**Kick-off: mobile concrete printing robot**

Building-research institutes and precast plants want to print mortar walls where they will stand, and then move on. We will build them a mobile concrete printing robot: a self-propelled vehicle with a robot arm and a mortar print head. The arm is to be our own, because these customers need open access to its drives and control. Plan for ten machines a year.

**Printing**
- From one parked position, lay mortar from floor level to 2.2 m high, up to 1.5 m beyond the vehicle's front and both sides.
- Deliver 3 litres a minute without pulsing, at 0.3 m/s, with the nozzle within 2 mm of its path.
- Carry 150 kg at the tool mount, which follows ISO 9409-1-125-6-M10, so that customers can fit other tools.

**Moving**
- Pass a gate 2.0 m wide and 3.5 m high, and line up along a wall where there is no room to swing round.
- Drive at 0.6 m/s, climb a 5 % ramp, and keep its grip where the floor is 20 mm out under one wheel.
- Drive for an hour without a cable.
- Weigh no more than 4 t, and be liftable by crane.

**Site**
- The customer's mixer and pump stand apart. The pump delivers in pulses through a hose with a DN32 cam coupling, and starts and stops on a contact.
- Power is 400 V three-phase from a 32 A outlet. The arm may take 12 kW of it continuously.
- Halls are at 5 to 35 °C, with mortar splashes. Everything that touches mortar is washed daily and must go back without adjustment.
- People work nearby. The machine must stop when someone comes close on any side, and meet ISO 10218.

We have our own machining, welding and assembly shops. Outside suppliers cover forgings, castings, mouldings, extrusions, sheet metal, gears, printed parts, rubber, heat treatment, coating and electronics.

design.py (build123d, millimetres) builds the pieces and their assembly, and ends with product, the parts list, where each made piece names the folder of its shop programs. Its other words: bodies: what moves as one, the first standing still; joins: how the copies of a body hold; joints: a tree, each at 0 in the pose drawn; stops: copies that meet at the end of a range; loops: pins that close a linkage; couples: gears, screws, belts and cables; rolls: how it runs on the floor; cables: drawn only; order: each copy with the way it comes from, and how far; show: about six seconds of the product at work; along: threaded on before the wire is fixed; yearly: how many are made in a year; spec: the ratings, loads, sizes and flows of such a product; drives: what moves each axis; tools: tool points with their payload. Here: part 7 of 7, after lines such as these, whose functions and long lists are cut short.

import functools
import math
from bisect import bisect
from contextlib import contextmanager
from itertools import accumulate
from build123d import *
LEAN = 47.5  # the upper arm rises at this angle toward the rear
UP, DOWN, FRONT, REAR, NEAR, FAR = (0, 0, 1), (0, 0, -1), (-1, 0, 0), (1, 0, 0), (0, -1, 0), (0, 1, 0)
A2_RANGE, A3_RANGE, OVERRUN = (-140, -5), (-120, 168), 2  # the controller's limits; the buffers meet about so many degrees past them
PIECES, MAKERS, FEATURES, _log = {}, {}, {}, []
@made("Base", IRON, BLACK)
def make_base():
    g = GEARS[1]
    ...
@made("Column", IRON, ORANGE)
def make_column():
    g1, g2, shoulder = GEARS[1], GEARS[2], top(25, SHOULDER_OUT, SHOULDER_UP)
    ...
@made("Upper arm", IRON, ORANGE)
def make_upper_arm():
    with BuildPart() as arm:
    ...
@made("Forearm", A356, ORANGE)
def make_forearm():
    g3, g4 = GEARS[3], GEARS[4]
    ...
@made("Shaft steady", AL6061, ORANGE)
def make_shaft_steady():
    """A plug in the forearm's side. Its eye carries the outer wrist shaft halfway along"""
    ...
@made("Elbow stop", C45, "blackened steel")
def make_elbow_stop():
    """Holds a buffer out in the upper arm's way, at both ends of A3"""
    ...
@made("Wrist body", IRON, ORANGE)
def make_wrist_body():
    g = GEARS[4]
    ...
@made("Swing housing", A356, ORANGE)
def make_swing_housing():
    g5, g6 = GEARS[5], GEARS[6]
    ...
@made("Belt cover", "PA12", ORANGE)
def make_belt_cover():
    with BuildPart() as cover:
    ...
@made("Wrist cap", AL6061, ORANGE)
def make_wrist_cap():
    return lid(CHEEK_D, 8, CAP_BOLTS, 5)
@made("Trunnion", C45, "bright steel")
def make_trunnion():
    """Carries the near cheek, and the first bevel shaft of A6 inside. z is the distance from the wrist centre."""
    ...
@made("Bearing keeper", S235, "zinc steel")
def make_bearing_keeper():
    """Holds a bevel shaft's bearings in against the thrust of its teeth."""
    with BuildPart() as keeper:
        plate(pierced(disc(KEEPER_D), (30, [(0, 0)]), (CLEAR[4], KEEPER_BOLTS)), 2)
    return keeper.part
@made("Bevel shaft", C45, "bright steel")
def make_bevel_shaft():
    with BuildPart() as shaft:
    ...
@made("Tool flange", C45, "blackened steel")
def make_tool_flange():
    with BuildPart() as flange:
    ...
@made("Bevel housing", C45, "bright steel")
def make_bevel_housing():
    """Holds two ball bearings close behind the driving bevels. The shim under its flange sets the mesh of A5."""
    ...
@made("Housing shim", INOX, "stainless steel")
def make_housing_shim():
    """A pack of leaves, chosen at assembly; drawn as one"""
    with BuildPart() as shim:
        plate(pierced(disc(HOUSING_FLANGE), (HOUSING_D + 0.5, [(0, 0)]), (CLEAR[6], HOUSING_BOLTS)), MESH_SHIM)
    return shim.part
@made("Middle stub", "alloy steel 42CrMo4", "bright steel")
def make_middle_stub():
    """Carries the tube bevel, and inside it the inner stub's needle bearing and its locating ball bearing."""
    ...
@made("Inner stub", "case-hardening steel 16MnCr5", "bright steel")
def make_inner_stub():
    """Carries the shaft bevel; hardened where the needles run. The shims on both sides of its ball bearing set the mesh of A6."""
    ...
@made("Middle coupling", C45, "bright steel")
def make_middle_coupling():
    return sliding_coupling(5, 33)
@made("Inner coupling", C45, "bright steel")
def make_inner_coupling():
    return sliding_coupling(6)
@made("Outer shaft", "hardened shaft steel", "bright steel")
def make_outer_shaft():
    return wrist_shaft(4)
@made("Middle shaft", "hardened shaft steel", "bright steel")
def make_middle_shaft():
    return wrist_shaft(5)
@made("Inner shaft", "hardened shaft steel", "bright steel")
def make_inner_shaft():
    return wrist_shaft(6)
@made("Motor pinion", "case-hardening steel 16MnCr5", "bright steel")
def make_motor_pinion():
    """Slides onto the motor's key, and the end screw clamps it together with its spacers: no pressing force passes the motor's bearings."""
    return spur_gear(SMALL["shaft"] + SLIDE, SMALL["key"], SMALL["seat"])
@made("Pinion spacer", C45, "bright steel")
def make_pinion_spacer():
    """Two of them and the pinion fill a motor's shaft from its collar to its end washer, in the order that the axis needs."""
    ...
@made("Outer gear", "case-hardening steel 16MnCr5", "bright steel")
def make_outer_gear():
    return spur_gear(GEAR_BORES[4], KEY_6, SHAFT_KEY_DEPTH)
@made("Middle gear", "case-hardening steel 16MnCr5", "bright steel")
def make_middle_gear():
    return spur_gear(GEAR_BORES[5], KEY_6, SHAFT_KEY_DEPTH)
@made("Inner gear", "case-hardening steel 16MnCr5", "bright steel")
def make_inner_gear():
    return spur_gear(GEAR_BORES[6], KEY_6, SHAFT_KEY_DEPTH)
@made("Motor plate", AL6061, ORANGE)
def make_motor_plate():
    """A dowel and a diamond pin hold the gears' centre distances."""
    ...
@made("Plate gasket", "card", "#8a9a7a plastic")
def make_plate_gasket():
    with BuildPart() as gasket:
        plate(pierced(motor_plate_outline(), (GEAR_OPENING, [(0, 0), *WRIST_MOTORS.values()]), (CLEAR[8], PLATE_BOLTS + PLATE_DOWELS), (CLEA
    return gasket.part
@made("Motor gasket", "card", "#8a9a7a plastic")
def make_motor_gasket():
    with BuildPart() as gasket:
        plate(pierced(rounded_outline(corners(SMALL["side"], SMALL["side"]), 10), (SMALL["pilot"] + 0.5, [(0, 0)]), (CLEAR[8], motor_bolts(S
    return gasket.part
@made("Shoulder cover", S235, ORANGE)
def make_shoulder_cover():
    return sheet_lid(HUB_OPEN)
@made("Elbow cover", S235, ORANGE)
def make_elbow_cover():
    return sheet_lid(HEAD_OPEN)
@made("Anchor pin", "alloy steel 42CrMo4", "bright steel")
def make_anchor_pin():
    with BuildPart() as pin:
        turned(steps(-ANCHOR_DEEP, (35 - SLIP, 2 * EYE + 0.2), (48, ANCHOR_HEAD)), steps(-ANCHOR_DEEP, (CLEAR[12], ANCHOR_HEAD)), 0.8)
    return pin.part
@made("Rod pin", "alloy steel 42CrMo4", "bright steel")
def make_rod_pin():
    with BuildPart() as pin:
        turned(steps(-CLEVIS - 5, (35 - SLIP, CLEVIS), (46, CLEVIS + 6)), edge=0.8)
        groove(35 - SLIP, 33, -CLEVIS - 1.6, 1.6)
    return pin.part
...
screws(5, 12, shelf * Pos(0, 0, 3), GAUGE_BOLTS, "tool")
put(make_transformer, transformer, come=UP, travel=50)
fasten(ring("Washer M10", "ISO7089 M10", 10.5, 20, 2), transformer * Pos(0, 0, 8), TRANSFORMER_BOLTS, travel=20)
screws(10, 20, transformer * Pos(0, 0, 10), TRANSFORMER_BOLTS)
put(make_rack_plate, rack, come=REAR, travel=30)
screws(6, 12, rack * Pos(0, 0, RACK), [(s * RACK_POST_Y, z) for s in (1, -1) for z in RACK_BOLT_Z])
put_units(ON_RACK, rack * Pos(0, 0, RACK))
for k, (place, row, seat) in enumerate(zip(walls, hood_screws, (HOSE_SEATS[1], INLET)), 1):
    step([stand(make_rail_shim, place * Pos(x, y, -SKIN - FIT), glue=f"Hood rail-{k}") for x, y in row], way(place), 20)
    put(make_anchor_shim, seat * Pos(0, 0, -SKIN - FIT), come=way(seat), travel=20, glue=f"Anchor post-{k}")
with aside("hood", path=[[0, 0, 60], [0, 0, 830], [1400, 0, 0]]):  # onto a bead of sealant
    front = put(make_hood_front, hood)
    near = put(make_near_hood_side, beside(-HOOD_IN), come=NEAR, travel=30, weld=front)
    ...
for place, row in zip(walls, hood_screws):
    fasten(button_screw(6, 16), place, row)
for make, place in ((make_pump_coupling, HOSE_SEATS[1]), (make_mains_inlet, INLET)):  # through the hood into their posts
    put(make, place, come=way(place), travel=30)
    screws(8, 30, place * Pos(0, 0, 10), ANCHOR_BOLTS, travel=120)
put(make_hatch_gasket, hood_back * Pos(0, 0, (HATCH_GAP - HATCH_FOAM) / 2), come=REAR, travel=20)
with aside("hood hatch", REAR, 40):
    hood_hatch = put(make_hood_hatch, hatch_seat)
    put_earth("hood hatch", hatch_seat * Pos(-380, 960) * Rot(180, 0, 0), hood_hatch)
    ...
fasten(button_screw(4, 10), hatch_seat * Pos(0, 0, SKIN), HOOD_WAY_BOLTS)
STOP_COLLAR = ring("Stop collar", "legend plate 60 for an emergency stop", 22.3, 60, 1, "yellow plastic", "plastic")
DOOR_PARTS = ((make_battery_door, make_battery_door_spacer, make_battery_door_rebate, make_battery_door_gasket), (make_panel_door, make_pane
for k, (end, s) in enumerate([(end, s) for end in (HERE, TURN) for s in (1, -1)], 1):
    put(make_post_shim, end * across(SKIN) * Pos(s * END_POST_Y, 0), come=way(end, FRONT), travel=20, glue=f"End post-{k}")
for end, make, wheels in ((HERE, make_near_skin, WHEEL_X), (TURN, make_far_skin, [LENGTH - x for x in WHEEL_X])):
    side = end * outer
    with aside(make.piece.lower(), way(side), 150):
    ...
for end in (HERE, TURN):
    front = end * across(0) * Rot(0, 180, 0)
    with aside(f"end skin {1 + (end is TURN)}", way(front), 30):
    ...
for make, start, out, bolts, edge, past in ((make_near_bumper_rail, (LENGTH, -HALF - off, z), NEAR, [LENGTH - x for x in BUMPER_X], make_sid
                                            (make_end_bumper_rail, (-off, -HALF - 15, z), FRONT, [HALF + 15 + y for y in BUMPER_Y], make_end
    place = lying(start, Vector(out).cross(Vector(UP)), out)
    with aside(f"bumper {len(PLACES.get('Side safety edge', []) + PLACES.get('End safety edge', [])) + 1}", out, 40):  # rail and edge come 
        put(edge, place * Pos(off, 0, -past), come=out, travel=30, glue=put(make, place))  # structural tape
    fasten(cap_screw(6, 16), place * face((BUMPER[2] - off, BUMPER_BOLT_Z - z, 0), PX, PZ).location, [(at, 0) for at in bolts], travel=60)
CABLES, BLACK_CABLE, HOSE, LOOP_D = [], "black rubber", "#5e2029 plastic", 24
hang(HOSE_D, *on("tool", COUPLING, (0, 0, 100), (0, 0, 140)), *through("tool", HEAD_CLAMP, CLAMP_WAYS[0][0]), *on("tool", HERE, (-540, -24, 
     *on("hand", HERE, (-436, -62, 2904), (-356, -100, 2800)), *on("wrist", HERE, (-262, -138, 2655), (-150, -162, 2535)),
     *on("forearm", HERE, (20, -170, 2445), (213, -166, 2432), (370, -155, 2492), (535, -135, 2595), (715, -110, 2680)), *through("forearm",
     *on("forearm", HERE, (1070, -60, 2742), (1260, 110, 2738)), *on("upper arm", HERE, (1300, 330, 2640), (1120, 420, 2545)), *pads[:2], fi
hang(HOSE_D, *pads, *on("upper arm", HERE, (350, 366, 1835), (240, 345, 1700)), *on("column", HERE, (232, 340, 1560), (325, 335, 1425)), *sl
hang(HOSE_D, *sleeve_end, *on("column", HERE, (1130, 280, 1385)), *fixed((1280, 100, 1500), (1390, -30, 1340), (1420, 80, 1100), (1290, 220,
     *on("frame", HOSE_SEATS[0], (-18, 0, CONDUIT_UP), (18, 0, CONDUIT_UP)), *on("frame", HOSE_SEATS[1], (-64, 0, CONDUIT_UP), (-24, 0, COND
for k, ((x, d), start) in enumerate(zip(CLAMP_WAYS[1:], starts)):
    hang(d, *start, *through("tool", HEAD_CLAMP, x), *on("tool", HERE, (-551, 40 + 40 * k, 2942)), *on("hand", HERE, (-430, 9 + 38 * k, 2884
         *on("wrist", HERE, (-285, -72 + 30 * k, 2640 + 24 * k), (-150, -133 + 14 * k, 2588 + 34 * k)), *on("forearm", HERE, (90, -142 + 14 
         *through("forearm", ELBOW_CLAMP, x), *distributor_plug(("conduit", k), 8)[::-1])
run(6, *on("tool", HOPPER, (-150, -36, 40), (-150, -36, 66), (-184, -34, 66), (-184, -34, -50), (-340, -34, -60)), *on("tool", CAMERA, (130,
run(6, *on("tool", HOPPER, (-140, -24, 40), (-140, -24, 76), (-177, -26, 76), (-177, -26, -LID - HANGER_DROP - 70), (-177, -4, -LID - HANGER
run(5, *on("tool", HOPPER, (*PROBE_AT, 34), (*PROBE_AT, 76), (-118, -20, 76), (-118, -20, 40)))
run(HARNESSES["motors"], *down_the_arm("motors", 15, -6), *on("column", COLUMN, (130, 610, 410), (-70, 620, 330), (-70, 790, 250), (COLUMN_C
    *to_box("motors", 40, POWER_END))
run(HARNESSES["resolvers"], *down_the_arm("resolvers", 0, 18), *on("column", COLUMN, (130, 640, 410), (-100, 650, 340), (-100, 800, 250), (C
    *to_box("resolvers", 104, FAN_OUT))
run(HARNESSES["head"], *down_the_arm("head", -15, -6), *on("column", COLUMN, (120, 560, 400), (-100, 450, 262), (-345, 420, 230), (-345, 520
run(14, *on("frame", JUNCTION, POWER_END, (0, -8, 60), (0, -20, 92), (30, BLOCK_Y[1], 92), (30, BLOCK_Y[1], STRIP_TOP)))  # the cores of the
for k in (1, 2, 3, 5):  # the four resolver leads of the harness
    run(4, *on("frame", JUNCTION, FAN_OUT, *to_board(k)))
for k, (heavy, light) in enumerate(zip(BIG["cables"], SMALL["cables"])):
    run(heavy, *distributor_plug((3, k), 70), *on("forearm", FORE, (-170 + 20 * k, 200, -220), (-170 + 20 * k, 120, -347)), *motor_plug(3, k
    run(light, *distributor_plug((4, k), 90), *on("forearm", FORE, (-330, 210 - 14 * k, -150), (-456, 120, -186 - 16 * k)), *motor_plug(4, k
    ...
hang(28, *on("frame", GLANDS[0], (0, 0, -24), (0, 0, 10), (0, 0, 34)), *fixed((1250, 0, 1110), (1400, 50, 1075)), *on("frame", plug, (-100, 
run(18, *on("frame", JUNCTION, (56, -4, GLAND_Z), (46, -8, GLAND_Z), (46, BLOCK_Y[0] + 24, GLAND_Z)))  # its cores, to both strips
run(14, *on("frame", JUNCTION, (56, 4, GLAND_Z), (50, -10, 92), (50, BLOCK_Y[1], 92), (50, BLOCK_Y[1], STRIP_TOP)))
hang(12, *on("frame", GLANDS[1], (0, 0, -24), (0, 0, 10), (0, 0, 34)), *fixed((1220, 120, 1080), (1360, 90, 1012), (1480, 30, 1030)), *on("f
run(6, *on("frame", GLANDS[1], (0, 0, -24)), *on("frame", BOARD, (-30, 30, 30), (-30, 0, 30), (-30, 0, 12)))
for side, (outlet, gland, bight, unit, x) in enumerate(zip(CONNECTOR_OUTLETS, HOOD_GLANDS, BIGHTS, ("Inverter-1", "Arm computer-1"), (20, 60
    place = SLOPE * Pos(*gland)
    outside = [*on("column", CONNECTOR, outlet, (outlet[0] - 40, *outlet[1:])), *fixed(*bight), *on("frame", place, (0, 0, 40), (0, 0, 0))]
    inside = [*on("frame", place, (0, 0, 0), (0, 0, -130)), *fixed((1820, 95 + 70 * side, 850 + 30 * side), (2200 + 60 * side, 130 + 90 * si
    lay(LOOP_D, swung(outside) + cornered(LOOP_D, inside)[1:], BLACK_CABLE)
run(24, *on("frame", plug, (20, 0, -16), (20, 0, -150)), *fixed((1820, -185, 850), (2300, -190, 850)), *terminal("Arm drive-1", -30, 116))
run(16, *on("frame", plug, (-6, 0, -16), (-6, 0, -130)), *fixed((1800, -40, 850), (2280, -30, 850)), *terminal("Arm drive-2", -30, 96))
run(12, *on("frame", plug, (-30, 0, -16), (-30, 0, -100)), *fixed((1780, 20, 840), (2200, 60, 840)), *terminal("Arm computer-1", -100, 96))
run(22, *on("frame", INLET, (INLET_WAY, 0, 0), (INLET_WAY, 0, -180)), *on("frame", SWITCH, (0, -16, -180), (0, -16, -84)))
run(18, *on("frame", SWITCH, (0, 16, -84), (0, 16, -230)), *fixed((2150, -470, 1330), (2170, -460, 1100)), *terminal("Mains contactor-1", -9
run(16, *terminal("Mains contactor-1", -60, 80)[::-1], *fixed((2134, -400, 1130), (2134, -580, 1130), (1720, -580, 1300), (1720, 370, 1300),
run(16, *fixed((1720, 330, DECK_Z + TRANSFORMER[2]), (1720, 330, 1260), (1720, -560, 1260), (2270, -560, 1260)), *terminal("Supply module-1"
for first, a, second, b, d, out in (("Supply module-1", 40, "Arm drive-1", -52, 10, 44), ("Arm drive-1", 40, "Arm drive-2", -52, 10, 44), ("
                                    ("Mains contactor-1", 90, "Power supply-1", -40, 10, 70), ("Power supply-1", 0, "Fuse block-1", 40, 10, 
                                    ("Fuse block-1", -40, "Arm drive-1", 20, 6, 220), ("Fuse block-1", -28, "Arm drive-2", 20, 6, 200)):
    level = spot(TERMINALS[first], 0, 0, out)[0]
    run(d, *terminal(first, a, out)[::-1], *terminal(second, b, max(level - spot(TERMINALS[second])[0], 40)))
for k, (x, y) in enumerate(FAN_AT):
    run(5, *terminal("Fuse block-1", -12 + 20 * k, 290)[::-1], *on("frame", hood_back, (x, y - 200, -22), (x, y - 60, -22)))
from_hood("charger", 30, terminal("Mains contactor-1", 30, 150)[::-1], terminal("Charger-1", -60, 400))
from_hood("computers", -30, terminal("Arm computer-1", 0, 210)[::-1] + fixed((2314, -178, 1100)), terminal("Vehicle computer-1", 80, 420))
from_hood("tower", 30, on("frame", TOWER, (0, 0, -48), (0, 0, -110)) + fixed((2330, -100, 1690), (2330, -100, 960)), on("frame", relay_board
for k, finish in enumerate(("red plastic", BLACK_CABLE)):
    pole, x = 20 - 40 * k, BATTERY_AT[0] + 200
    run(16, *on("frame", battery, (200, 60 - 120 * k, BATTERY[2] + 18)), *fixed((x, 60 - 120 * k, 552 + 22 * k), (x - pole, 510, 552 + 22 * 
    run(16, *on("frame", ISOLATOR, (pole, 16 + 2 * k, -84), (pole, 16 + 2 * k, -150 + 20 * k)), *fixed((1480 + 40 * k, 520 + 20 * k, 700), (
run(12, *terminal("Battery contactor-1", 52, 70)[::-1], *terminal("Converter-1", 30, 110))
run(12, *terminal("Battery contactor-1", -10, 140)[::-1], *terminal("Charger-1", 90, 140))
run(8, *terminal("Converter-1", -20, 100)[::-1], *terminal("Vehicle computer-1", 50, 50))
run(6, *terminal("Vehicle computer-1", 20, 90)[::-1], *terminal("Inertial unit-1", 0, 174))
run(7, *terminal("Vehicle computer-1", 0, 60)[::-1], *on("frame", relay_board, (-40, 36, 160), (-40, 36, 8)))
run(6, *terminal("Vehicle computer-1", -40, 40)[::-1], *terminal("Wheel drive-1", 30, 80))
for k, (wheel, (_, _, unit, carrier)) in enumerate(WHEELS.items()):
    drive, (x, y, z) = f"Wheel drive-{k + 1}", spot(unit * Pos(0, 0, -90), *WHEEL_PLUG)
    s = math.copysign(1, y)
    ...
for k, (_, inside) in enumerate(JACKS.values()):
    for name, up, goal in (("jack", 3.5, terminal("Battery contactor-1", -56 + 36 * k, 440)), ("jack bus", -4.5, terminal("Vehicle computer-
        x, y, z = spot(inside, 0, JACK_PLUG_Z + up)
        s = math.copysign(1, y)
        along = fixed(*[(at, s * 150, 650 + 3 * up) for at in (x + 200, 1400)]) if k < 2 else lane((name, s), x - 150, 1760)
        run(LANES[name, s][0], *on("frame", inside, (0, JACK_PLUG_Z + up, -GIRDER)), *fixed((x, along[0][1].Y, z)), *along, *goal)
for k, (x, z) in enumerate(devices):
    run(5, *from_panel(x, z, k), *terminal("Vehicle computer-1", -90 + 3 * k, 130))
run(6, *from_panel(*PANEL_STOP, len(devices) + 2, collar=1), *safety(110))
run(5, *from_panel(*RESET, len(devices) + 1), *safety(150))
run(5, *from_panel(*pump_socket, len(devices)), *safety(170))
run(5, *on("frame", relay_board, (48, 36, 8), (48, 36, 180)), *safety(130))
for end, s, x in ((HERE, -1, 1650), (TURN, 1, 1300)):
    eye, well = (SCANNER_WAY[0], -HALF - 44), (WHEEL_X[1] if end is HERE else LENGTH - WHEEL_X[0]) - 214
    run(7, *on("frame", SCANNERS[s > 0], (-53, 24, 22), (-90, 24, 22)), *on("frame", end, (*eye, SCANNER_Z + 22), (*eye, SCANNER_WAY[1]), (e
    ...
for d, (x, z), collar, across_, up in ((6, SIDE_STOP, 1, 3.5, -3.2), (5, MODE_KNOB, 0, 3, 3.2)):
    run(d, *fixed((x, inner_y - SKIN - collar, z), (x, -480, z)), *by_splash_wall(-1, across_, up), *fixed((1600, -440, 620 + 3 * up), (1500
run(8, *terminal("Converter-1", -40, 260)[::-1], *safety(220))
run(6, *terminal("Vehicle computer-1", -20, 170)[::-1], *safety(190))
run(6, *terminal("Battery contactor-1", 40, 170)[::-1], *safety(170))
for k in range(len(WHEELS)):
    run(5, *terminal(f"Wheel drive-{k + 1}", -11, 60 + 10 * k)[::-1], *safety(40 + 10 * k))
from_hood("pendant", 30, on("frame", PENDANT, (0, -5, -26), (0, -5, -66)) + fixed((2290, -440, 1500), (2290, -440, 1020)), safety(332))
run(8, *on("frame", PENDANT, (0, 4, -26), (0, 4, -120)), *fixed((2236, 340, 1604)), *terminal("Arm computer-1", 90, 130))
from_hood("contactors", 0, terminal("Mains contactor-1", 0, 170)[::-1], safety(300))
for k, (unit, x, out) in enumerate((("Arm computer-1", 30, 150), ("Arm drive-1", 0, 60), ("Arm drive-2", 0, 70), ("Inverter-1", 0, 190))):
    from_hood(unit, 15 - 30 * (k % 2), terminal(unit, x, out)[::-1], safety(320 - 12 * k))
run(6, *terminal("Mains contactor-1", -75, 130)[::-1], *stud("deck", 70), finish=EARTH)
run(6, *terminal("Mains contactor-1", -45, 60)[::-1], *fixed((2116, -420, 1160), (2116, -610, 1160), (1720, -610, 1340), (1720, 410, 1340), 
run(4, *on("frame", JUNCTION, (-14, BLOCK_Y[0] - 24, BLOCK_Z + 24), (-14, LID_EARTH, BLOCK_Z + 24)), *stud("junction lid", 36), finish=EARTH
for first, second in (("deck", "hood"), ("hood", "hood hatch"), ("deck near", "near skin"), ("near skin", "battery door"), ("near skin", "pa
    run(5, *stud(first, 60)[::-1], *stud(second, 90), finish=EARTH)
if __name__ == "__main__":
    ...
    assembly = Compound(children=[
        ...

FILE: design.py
        *[place * make_lock_body() for place in PLACES["Lock body"]],  # Lock body
        *[place * make_lock_spindle() for place in PLACES["Lock spindle"]],  # Lock spindle
        *[place * make_lock_tongue() for place in PLACES["Lock tongue"]],  # Lock tongue
        *[place * make_selector() for place in PLACES["Selector"]],  # Selector
        *[place * make_speed_knob() for place in PLACES["Speed knob"]],  # Speed knob
        *[place * make_key_switch() for place in PLACES["Key switch"]],  # Key switch
        *[place * make_lamp() for place in PLACES["Lamp"]],  # Lamp
        *[place * make_stop_button() for place in PLACES["Stop button"]],  # Stop button
        *[place * make_reset_button() for place in PLACES["Reset button"]],  # Reset button
        *[place * make_mode_knob() for place in PLACES["Mode knob"]],  # Mode knob
        *[place * make_socket() for place in PLACES["Socket"]],  # Socket
        *[place * make_pendant_socket() for place in PLACES["Pendant socket"]],  # Pendant socket
        *[place * make_signal_tower() for place in PLACES["Signal tower"]],  # Signal tower
        *[place * make_gland() for place in PLACES["Gland"]],  # Gland
        *[place * make_large_gland() for place in PLACES["Large gland"]],  # Large gland
        *[place * make_switch_handle() for place in PLACES["Main switch handle"]],  # Main switch handle
        *[place * make_switch_block() for place in PLACES["Main switch block"]],  # Main switch block
        *[place * make_isolator_handle() for place in PLACES["Battery isolator handle"]],  # Battery isolator handle
        *[place * make_isolator_block() for place in PLACES["Battery isolator block"]],  # Battery isolator block
        *[place * make_hole_plug() for place in PLACES["Hole plug"]],  # Hole plug
        *[place * make_grey_plug() for place in PLACES["Grey plug"]],  # Grey plug
        *[place * make_cable_bush() for place in PLACES["Cable bush"]],  # Cable bush
        *[place * make_arm_socket() for place in PLACES["Arm socket"]],  # Arm socket
        *[place * make_arm_plug() for place in PLACES["Arm plug"]],  # Arm plug
        *[place * make_scanner_base() for place in PLACES["Scanner base"]],  # Scanner base
        *[place * make_scanner_head() for place in PLACES["Scanner head"]],  # Scanner head
        *[place * make_side_edge() for place in PLACES["Side safety edge"]],  # Side safety edge
        *[place * make_end_edge() for place in PLACES["End safety edge"]],  # End safety edge
        *[place * MAKERS["Wheel drive"]() for place in PLACES["Wheel drive"]],  # Wheel drive
        *[place * MAKERS["Charger"]() for place in PLACES["Charger"]],  # Charger
        *[place * MAKERS["Converter"]() for place in PLACES["Converter"]],  # Converter
        *[place * MAKERS["Vehicle computer"]() for place in PLACES["Vehicle computer"]],  # Vehicle computer
        *[place * MAKERS["Battery contactor"]() for place in PLACES["Battery contactor"]],  # Battery contactor
        *[place * MAKERS["Safety controller"]() for place in PLACES["Safety controller"]],  # Safety controller
        *[place * MAKERS["Inertial unit"]() for place in PLACES["Inertial unit"]],  # Inertial unit
        *[place * MAKERS["Supply module"]() for place in PLACES["Supply module"]],  # Supply module
        *[place * MAKERS["Arm drive"]() for place in PLACES["Arm drive"]],  # Arm drive
        *[place * MAKERS["Arm computer"]() for place in PLACES["Arm computer"]],  # Arm computer
        *[place * MAKERS["Inverter"]() for place in PLACES["Inverter"]],  # Inverter
        *[place * MAKERS["Power supply"]() for place in PLACES["Power supply"]],  # Power supply
        *[place * MAKERS["Mains contactor"]() for place in PLACES["Mains contactor"]],  # Mains contactor
        *[place * MAKERS["Fuse block"]() for place in PLACES["Fuse block"]],  # Fuse block
        *[place * make_battery() for place in PLACES["Battery"]],  # Battery
        *[place * make_transformer() for place in PLACES["Transformer"]],  # Transformer
        *[place * make_fan() for place in PLACES["Fan"]],  # Fan
        *[place * make_fan_filter() for place in PLACES["Fan filter"]],  # Fan filter
        *[place * make_vent_filter() for place in PLACES["Vent filter"]],  # Vent filter
        *[place * make_standoff() for place in PLACES["Standoff"]],  # Standoff
        *[place * MAKERS["Panel nut M22"]() for place in PLACES["Panel nut M22"]],  # Panel nut M22
        *[place * MAKERS["Lock nut M6"]() for place in PLACES["Lock nut M6"]],  # Lock nut M6
        *[place * MAKERS["Wall grommet"]() for place in PLACES["Wall grommet"]],  # Wall grommet
        *[place * MAKERS["Cable sleeve"]() for place in PLACES["Cable sleeve"]],  # Cable sleeve
        *[place * MAKERS["Screw M16x35"]() for place in PLACES["Screw M16x35"]],  # Screw M16x35
        *[place * MAKERS["Pivot shim"]() for place in PLACES["Pivot shim"]],  # Pivot shim
        *[place * MAKERS["Pivot bush"]() for place in PLACES["Pivot bush"]],  # Pivot bush
        *[place * MAKERS["Axle buffer"]() for place in PLACES["Axle buffer"]],  # Axle buffer
        *[place * MAKERS["Bearing NUP212 inner ring"]() for place in PLACES["Bearing NUP212 inner ring"]],  # Bearing NUP212 inner ring
        *[place * MAKERS["Bearing NUP212 outer ring"]() for place in PLACES["Bearing NUP212 outer ring"]],  # Bearing NUP212 outer ring
        *[place * MAKERS["Circlip 60"]() for place in PLACES["Circlip 60"]],  # Circlip 60
        *[place * MAKERS["Key 16x10x100"]() for place in PLACES["Key 16x10x100"]],  # Key 16x10x100
        *[place * MAKERS["Screw M12x30"]() for place in PLACES["Screw M12x30"]],  # Screw M12x30
        *[place * MAKERS["Screw M8x130"]() for place in PLACES["Screw M8x130"]],  # Screw M8x130
        *[place * MAKERS["Circlip 25"]() for place in PLACES["Circlip 25"]],  # Circlip 25
        *[place * MAKERS["Roller bush"]() for place in PLACES["Roller bush"]],  # Roller bush
        *[place * MAKERS["Roller shim"]() for place in PLACES["Roller shim"]],  # Roller shim
        *[place * MAKERS["Bolt M16x35"]() for place in PLACES["Bolt M16x35"]],  # Bolt M16x35
        *[place * MAKERS["Screw M10x20"]() for place in PLACES["Screw M10x20"]],  # Screw M10x20
        *[place * MAKERS["Screw M3x6"]() for place in PLACES["Screw M3x6"]],  # Screw M3x6
        *[place * MAKERS["Screw M5x10"]() for place in PLACES["Screw M5x10"]],  # Screw M5x10
        *[place * MAKERS["Screw M8x16"]() for place in PLACES["Screw M8x16"]],  # Screw M8x16
        *[place * MAKERS["Washer M16"]() for place in PLACES["Washer M16"]],  # Washer M16
        *[place * MAKERS["Screw M16x60"]() for place in PLACES["Screw M16x60"]],  # Screw M16x60
        *[place * MAKERS["Large washer M6"]() for place in PLACES["Large washer M6"]],  # Large washer M6
        *[place * MAKERS["Screw M6x16"]() for place in PLACES["Screw M6x16"]],  # Screw M6x16
        *[place * MAKERS["Panel nut M40"]() for place in PLACES["Panel nut M40"]],  # Panel nut M40
        *[place * MAKERS["Panel nut M32"]() for place in PLACES["Panel nut M32"]],  # Panel nut M32
        *[place * MAKERS["Tapping screw 4.2"]() for place in PLACES["Tapping screw 4.2"]],  # Tapping screw 4.2
        *[place * MAKERS["Tapping screw 2.9"]() for place in PLACES["Tapping screw 2.9"]],  # Tapping screw 2.9
        *[place * MAKERS["Screw M12x45"]() for place in PLACES["Screw M12x45"]],  # Screw M12x45
        *[place * MAKERS["Screw M16x55"]() for place in PLACES["Screw M16x55"]],  # Screw M16x55
        *[place * MAKERS["Screw M12x35"]() for place in PLACES["Screw M12x35"]],  # Screw M12x35
        *[place * MAKERS["Screw M16x45"]() for place in PLACES["Screw M16x45"]],  # Screw M16x45
        *[place * MAKERS["Shoulder buffer"]() for place in PLACES["Shoulder buffer"]],  # Shoulder buffer
        *[place * MAKERS["Screw M16x65"]() for place in PLACES["Screw M16x65"]],  # Screw M16x65
        *[place * MAKERS["Elbow buffer"]() for place in PLACES["Elbow buffer"]],  # Elbow buffer
        *[place * MAKERS["Bearing 61810 inner ring"]() for place in PLACES["Bearing 61810 inner ring"]],  # Bearing 61810 inner ring
        *[place * MAKERS["Bearing 61810 outer ring"]() for place in PLACES["Bearing 61810 outer ring"]],  # Bearing 61810 outer ring
        *[place * MAKERS["Screw M8x20"]() for place in PLACES["Screw M8x20"]],  # Screw M8x20
        *[place * MAKERS["Needle bearing 35"]() for place in PLACES["Needle bearing 35"]],  # Needle bearing 35
        *[place * MAKERS["Lip ring 35"]() for place in PLACES["Lip ring 35"]],  # Lip ring 35
        *[place * MAKERS["Key 6x6x14"]() for place in PLACES["Key 6x6x14"]],  # Key 6x6x14
        *[place * MAKERS["Screw M8x30"]() for place in PLACES["Screw M8x30"]],  # Screw M8x30
        *[place * MAKERS["Gear room seal"]() for place in PLACES["Gear room seal"]],  # Gear room seal
        *[place * MAKERS["Bearing 6010 inner ring"]() for place in PLACES["Bearing 6010 inner ring"]],  # Bearing 6010 inner ring
        *[place * MAKERS["Bearing 6010 outer ring"]() for place in PLACES["Bearing 6010 outer ring"]],  # Bearing 6010 outer ring
        *[place * MAKERS["Distance ring"]() for place in PLACES["Distance ring"]],  # Distance ring
        *[place * MAKERS["Needle bearing 20"]() for place in PLACES["Needle bearing 20"]],  # Needle bearing 20
        *[place * MAKERS["Lip ring 20"]() for place in PLACES["Lip ring 20"]],  # Lip ring 20
        *[place * MAKERS["Key 5x5x14"]() for place in PLACES["Key 5x5x14"]],  # Key 5x5x14
        *[place * MAKERS["Thrust bearing 35"]() for place in PLACES["Thrust bearing 35"]],  # Thrust bearing 35
        *[place * MAKERS["Thrust bearing 20"]() for place in PLACES["Thrust bearing 20"]],  # Thrust bearing 20
        *[place * MAKERS["Shim ring"]() for place in PLACES["Shim ring"]],  # Shim ring
        *[place * MAKERS["Bearing 61904 inner ring"]() for place in PLACES["Bearing 61904 inner ring"]],  # Bearing 61904 inner ring
        *[place * MAKERS["Bearing 61904 outer ring"]() for place in PLACES["Bearing 61904 outer ring"]],  # Bearing 61904 outer ring
        *[place * MAKERS["Pinion washer"]() for place in PLACES["Pinion washer"]],  # Pinion washer
        *[place * MAKERS["Button screw M6x16"]() for place in PLACES["Button screw M6x16"]],  # Button screw M6x16
        *[place * MAKERS["Screw M8x25"]() for place in PLACES["Screw M8x25"]],  # Screw M8x25
        *[place * MAKERS["Stub shim"]() for place in PLACES["Stub shim"]],  # Stub shim
        *[place * MAKERS["Bearing 61804 inner ring"]() for place in PLACES["Bearing 61804 inner ring"]],  # Bearing 61804 inner ring
        *[place * MAKERS["Bearing 61804 outer ring"]() for place in PLACES["Bearing 61804 outer ring"]],  # Bearing 61804 outer ring
        *[place * MAKERS["Key 5x5x20"]() for place in PLACES["Key 5x5x20"]],  # Key 5x5x20
        *[place * MAKERS["Bearing 61907 inner ring"]() for place in PLACES["Bearing 61907 inner ring"]],  # Bearing 61907 inner ring
        *[place * MAKERS["Bearing 61907 outer ring"]() for place in PLACES["Bearing 61907 outer ring"]],  # Bearing 61907 outer ring
        *[place * MAKERS["Key 6x6x20"]() for place in PLACES["Key 6x6x20"]],  # Key 6x6x20
        *[place * MAKERS["Circlip 35"]() for place in PLACES["Circlip 35"]],  # Circlip 35
        *[place * MAKERS["Button screw M5x16"]() for place in PLACES["Button screw M5x16"]],  # Button screw M5x16
        *[place * MAKERS["Screw M6x20"]() for place in PLACES["Screw M6x20"]],  # Screw M6x20
        *[place * MAKERS["Screw M10x55"]() for place in PLACES["Screw M10x55"]],  # Screw M10x55
        *[place * MAKERS["Screw M6x25"]() for place in PLACES["Screw M6x25"]],  # Screw M6x25
        *[place * MAKERS["Button screw M5x12"]() for place in PLACES["Button screw M5x12"]],  # Button screw M5x12
        *[place * MAKERS["Bearing 61916 inner ring"]() for place in PLACES["Bearing 61916 inner ring"]],  # Bearing 61916 inner ring
        *[place * MAKERS["Bearing 61916 outer ring"]() for place in PLACES["Bearing 61916 outer ring"]],  # Bearing 61916 outer ring
        *[place * MAKERS["Bearing 6003 inner ring"]() for place in PLACES["Bearing 6003 inner ring"]],  # Bearing 6003 inner ring
        *[place * MAKERS["Bearing 6003 outer ring"]() for place in PLACES["Bearing 6003 outer ring"]],  # Bearing 6003 outer ring
        *[place * MAKERS["Button screw M4x8"]() for place in PLACES["Button screw M4x8"]],  # Button screw M4x8
        *[place * MAKERS["Screw M6x40"]() for place in PLACES["Screw M6x40"]],  # Screw M6x40
        *[place * MAKERS["End washer"]() for place in PLACES["End washer"]],  # End washer
        *[place * MAKERS["Button screw M5x40"]() for place in PLACES["Button screw M5x40"]],  # Button screw M5x40
        *[place * MAKERS["Screw M5x12"]() for place in PLACES["Screw M5x12"]],  # Screw M5x12
        *[place * MAKERS["Screw M10x65"]() for place in PLACES["Screw M10x65"]],  # Screw M10x65
        *[place * MAKERS["Screw M6x12"]() for place in PLACES["Screw M6x12"]],  # Screw M6x12
        *[place * MAKERS["Lug bush"]() for place in PLACES["Lug bush"]],  # Lug bush
        *[place * MAKERS["Screw M12x110"]() for place in PLACES["Screw M12x110"]],  # Screw M12x110
        *[place * MAKERS["Screw M5x16"]() for place in PLACES["Screw M5x16"]],  # Screw M5x16
        *[place * MAKERS["Washer M24"]() for place in PLACES["Washer M24"]],  # Washer M24
        *[place * MAKERS["Bolt M24x80"]() for place in PLACES["Bolt M24x80"]],  # Bolt M24x80
        *[place * MAKERS["Screw M10x30"]() for place in PLACES["Screw M10x30"]],  # Screw M10x30
        *[place * MAKERS["Large washer M8"]() for place in PLACES["Large washer M8"]],  # Large washer M8
        *[place * MAKERS["Screw M8x75"]() for place in PLACES["Screw M8x75"]],  # Screw M8x75
        *[place * MAKERS["Screw M8x80"]() for place in PLACES["Screw M8x80"]],  # Screw M8x80
        *[place * MAKERS["Lip seal"]() for place in PLACES["Lip seal"]],  # Lip seal
        *[place * MAKERS["Bearing 6006 inner ring"]() for place in PLACES["Bearing 6006 inner ring"]],  # Bearing 6006 inner ring
        *[place * MAKERS["Bearing 6006 outer ring"]() for place in PLACES["Bearing 6006 outer ring"]],  # Bearing 6006 outer ring
        *[place * MAKERS["Key 8x7x32"]() for place in PLACES["Key 8x7x32"]],  # Key 8x7x32
        *[place * MAKERS["Bonded seal"]() for place in PLACES["Bonded seal"]],  # Bonded seal
        *[place * MAKERS["Screw M8x35"]() for place in PLACES["Screw M8x35"]],  # Screw M8x35
        *[place * MAKERS["Washer M10"]() for place in PLACES["Washer M10"]],  # Washer M10
        *[place * MAKERS["Clinch nut M4"]() for place in PLACES["Clinch nut M4"]],  # Clinch nut M4
        *[place * MAKERS["Clinch nut M6"]() for place in PLACES["Clinch nut M6"]],  # Clinch nut M6
        *[place * MAKERS["Button screw M4x6"]() for place in PLACES["Button screw M4x6"]],  # Button screw M4x6
        *[place * MAKERS["Screw M4x10"]() for place in PLACES["Screw M4x10"]],  # Screw M4x10
        *[place * MAKERS["Panel nut M25"]() for place in PLACES["Panel nut M25"]],  # Panel nut M25
        *[place * MAKERS["Button screw M4x16"]() for place in PLACES["Button screw M4x16"]],  # Button screw M4x16
        *[place * MAKERS["Button screw M4x10"]() for place in PLACES["Button screw M4x10"]],  # Button screw M4x10
        *[place * MAKERS["Stop collar"]() for place in PLACES["Stop collar"]],  # Stop collar
        *[place * MAKERS["Large washer M4"]() for place in PLACES["Large washer M4"]],  # Large washer M4
        *[place * MAKERS["Button screw M5x10"]() for place in PLACES["Button screw M5x10"]],  # Button screw M5x10
        *[place * MAKERS["Screw M20x50"]() for place in PLACES["Screw M20x50"]],  # Screw M20x50
        *[place * MAKERS["Button screw M5x8"]() for place in PLACES["Button screw M5x8"]],  # Button screw M5x8
    ])


def unit_couple(follows, drive, ratio, first, second):
    return {"follows": follows, "drive": drive, "ratio": ratio, "between": [first, second], "unit": True}


def reducer_couple(axis, follows, against):
    return unit_couple(follows, f"A{axis}", RATIO[axis], f"A{axis} reducer input-1", f"A{axis} reducer {against}-1")


def arm_drive(axis, rated, peak, speed):
    return {"joint": f"A{axis}", "by": [MOTORS[axis][0]["stator"], MOTORS[axis][0]["rotor"]], "rated": rated, "peak": peak, "speed": speed, "brake": True}


product = {
    "name": "Mobile concrete printing robot",
    "yearly": 10,
    "pieces": PIECES,
    "bodies": BODIES,
    "joins": JOINS,
    # A1 has slack for all its range and ends at the safety board's limits. The wrist's ranges are the bare arm's; with the head's hoses on, the controller keeps it within about 90 degrees
    "joints": JOINTS,
    "stops": [
        {"joint": "rocker", "at": ROCK, "between": ["Axle buffer-2", "Girder-2"]},
        {"joint": "rocker", "at": -ROCK, "between": ["Axle buffer-1", "Girder-1"]},
        *[{"joint": "A2", "at": a + s * OVERRUN + 180 - LEAN, "between": ["Shoulder buffer-1", "Column-1"]} for a, s in zip(A2_RANGE, (-1, 1))],
        *[{"joint": "A3", "at": a + s * OVERRUN - 180 + LEAN, "between": ["Elbow buffer-1", "Upper arm-1"]} for a, s in zip(A3_RANGE, (-1, 1))],
        *[{"joint": jack, "at": at, "between": pair[::-1]} for jack, (pair, _) in JACKS.items() for at in (0, JACK_STROKE)],
    ],
    "loops": [{"between": ["balancer rod", "upper arm"], "at": spot(lug), "axis": list(FAR)}],
    "couples": [  # each wrist train is given as if the axes before it stood still; A4 also turns the bevels of A5 and A6, and A5 those of A6
        *[reducer_couple(axis, f"rotor {axis}", "carrier" if axis == 2 else "case") for axis in (1, 2, 3)],
        reducer_couple(4, "shaft 4", "carrier"),
        reducer_couple(5, "input 5", "case"),
        unit_couple("shaft 5", "input 5", -1, "Tube bevel-1", "Bend bevel-1"),
        reducer_couple(6, "input 6", "carrier"),
        unit_couple("second bevel shaft", "input 6", -1, "Small bevel-2", "Small bevel-3"),
        {"follows": "first bevel shaft", "drive": "second bevel shaft", "between": ["Pulley-1", "Pulley-2"], "belt": "Belt-1"},
        unit_couple("shaft 6", "first bevel shaft", -1, "Shaft bevel-1", "Small bevel-1"),
        *[{"follows": f"rotor {axis}", "drive": f"shaft {axis}", "ratio": 1, "between": [f"Motor pinion-{axis - 3}", f"{gear} gear-1"]} for axis, gear in ((4, "Outer"), (5, "Middle"), (6, "Inner"))],
    ],
    # Tipping: the jacks on one side hold 17 kN m; at full side reach the filled head asks 8 and the rated payload 10. The drives' ratings are the arm's own:
    # on this vehicle the safety board limits speed and braking, so that weight and inertia together stay under 13 kN m. Printing takes 0.3 m/s.
    # This doesn't yet hold for a stop on the spring brakes, whose speed limit must still be worked out.
    "drives": [
        arm_drive(1, 4400, 10000, 120),
        arm_drive(2, 5500, 14000, 115),  # the balancer helps it
        arm_drive(3, 4500, 9000, 112),
        arm_drive(4, 1000, 2400, 180),
        arm_drive(5, 1000, 2400, 170) | {"with": "A4"},
        arm_drive(6, 600, 1400, 220) | {"with": "A5"},  # and with A4
        {"joint": "screw", "by": ["Screw gearmotor-1", "Screw gearmotor output-1"], "rated": 45, "peak": 90, "speed": 840, "brake": False},
        *[{"joint": wheel, "by": motor, "rated": 375, "peak": 900, "speed": 196, "brake": True} for wheel, (motor, *_) in WHEELS.items()],
        *[{"joint": jack, "by": pair, "rated": 30000, "peak": 40000, "speed": 5, "brake": True} for jack, (pair, _) in JACKS.items()],  # the screw locks itself
    ],
    "tools": [{"on": "Tool flange-1", "at": spot(FLANGE), "payload_kg": 150}],
    "rolls": {"along": list(FRONT), "wheels": [[wheel, *tyres] for wheel, (_, tyres, *_) in WHEELS.items()]},  # it also runs sideways and turns on the spot
    "cables": CABLES,
    "order": _orders[0],
    "show": [
        {"move": {"roll": 500}, "seconds": 0.9},
        {"move": {jack: RAM_END - JACK_FOOT for jack in JACKS}, "seconds": 0.4},
        {"move": {"A1": -35, "A2": 92, "A3": -22, "A5": -70}, "seconds": 1.4},
        {"move": {"A1": 35, "screw": 1440}, "seconds": 1.6, "steady": True},
        {"move": {"A2": 100, "A3": -46, "A5": -54, "screw": 2160}, "seconds": 0.8, "steady": True},
        {"move": {"A1": 0, "A2": 40, "A3": -20, "A4": 25, "A5": -22, "A6": -23}, "seconds": 1.2},
    ],
    "spec": {"grams": 3400000, "volts": 400, "watts": 12000},
}
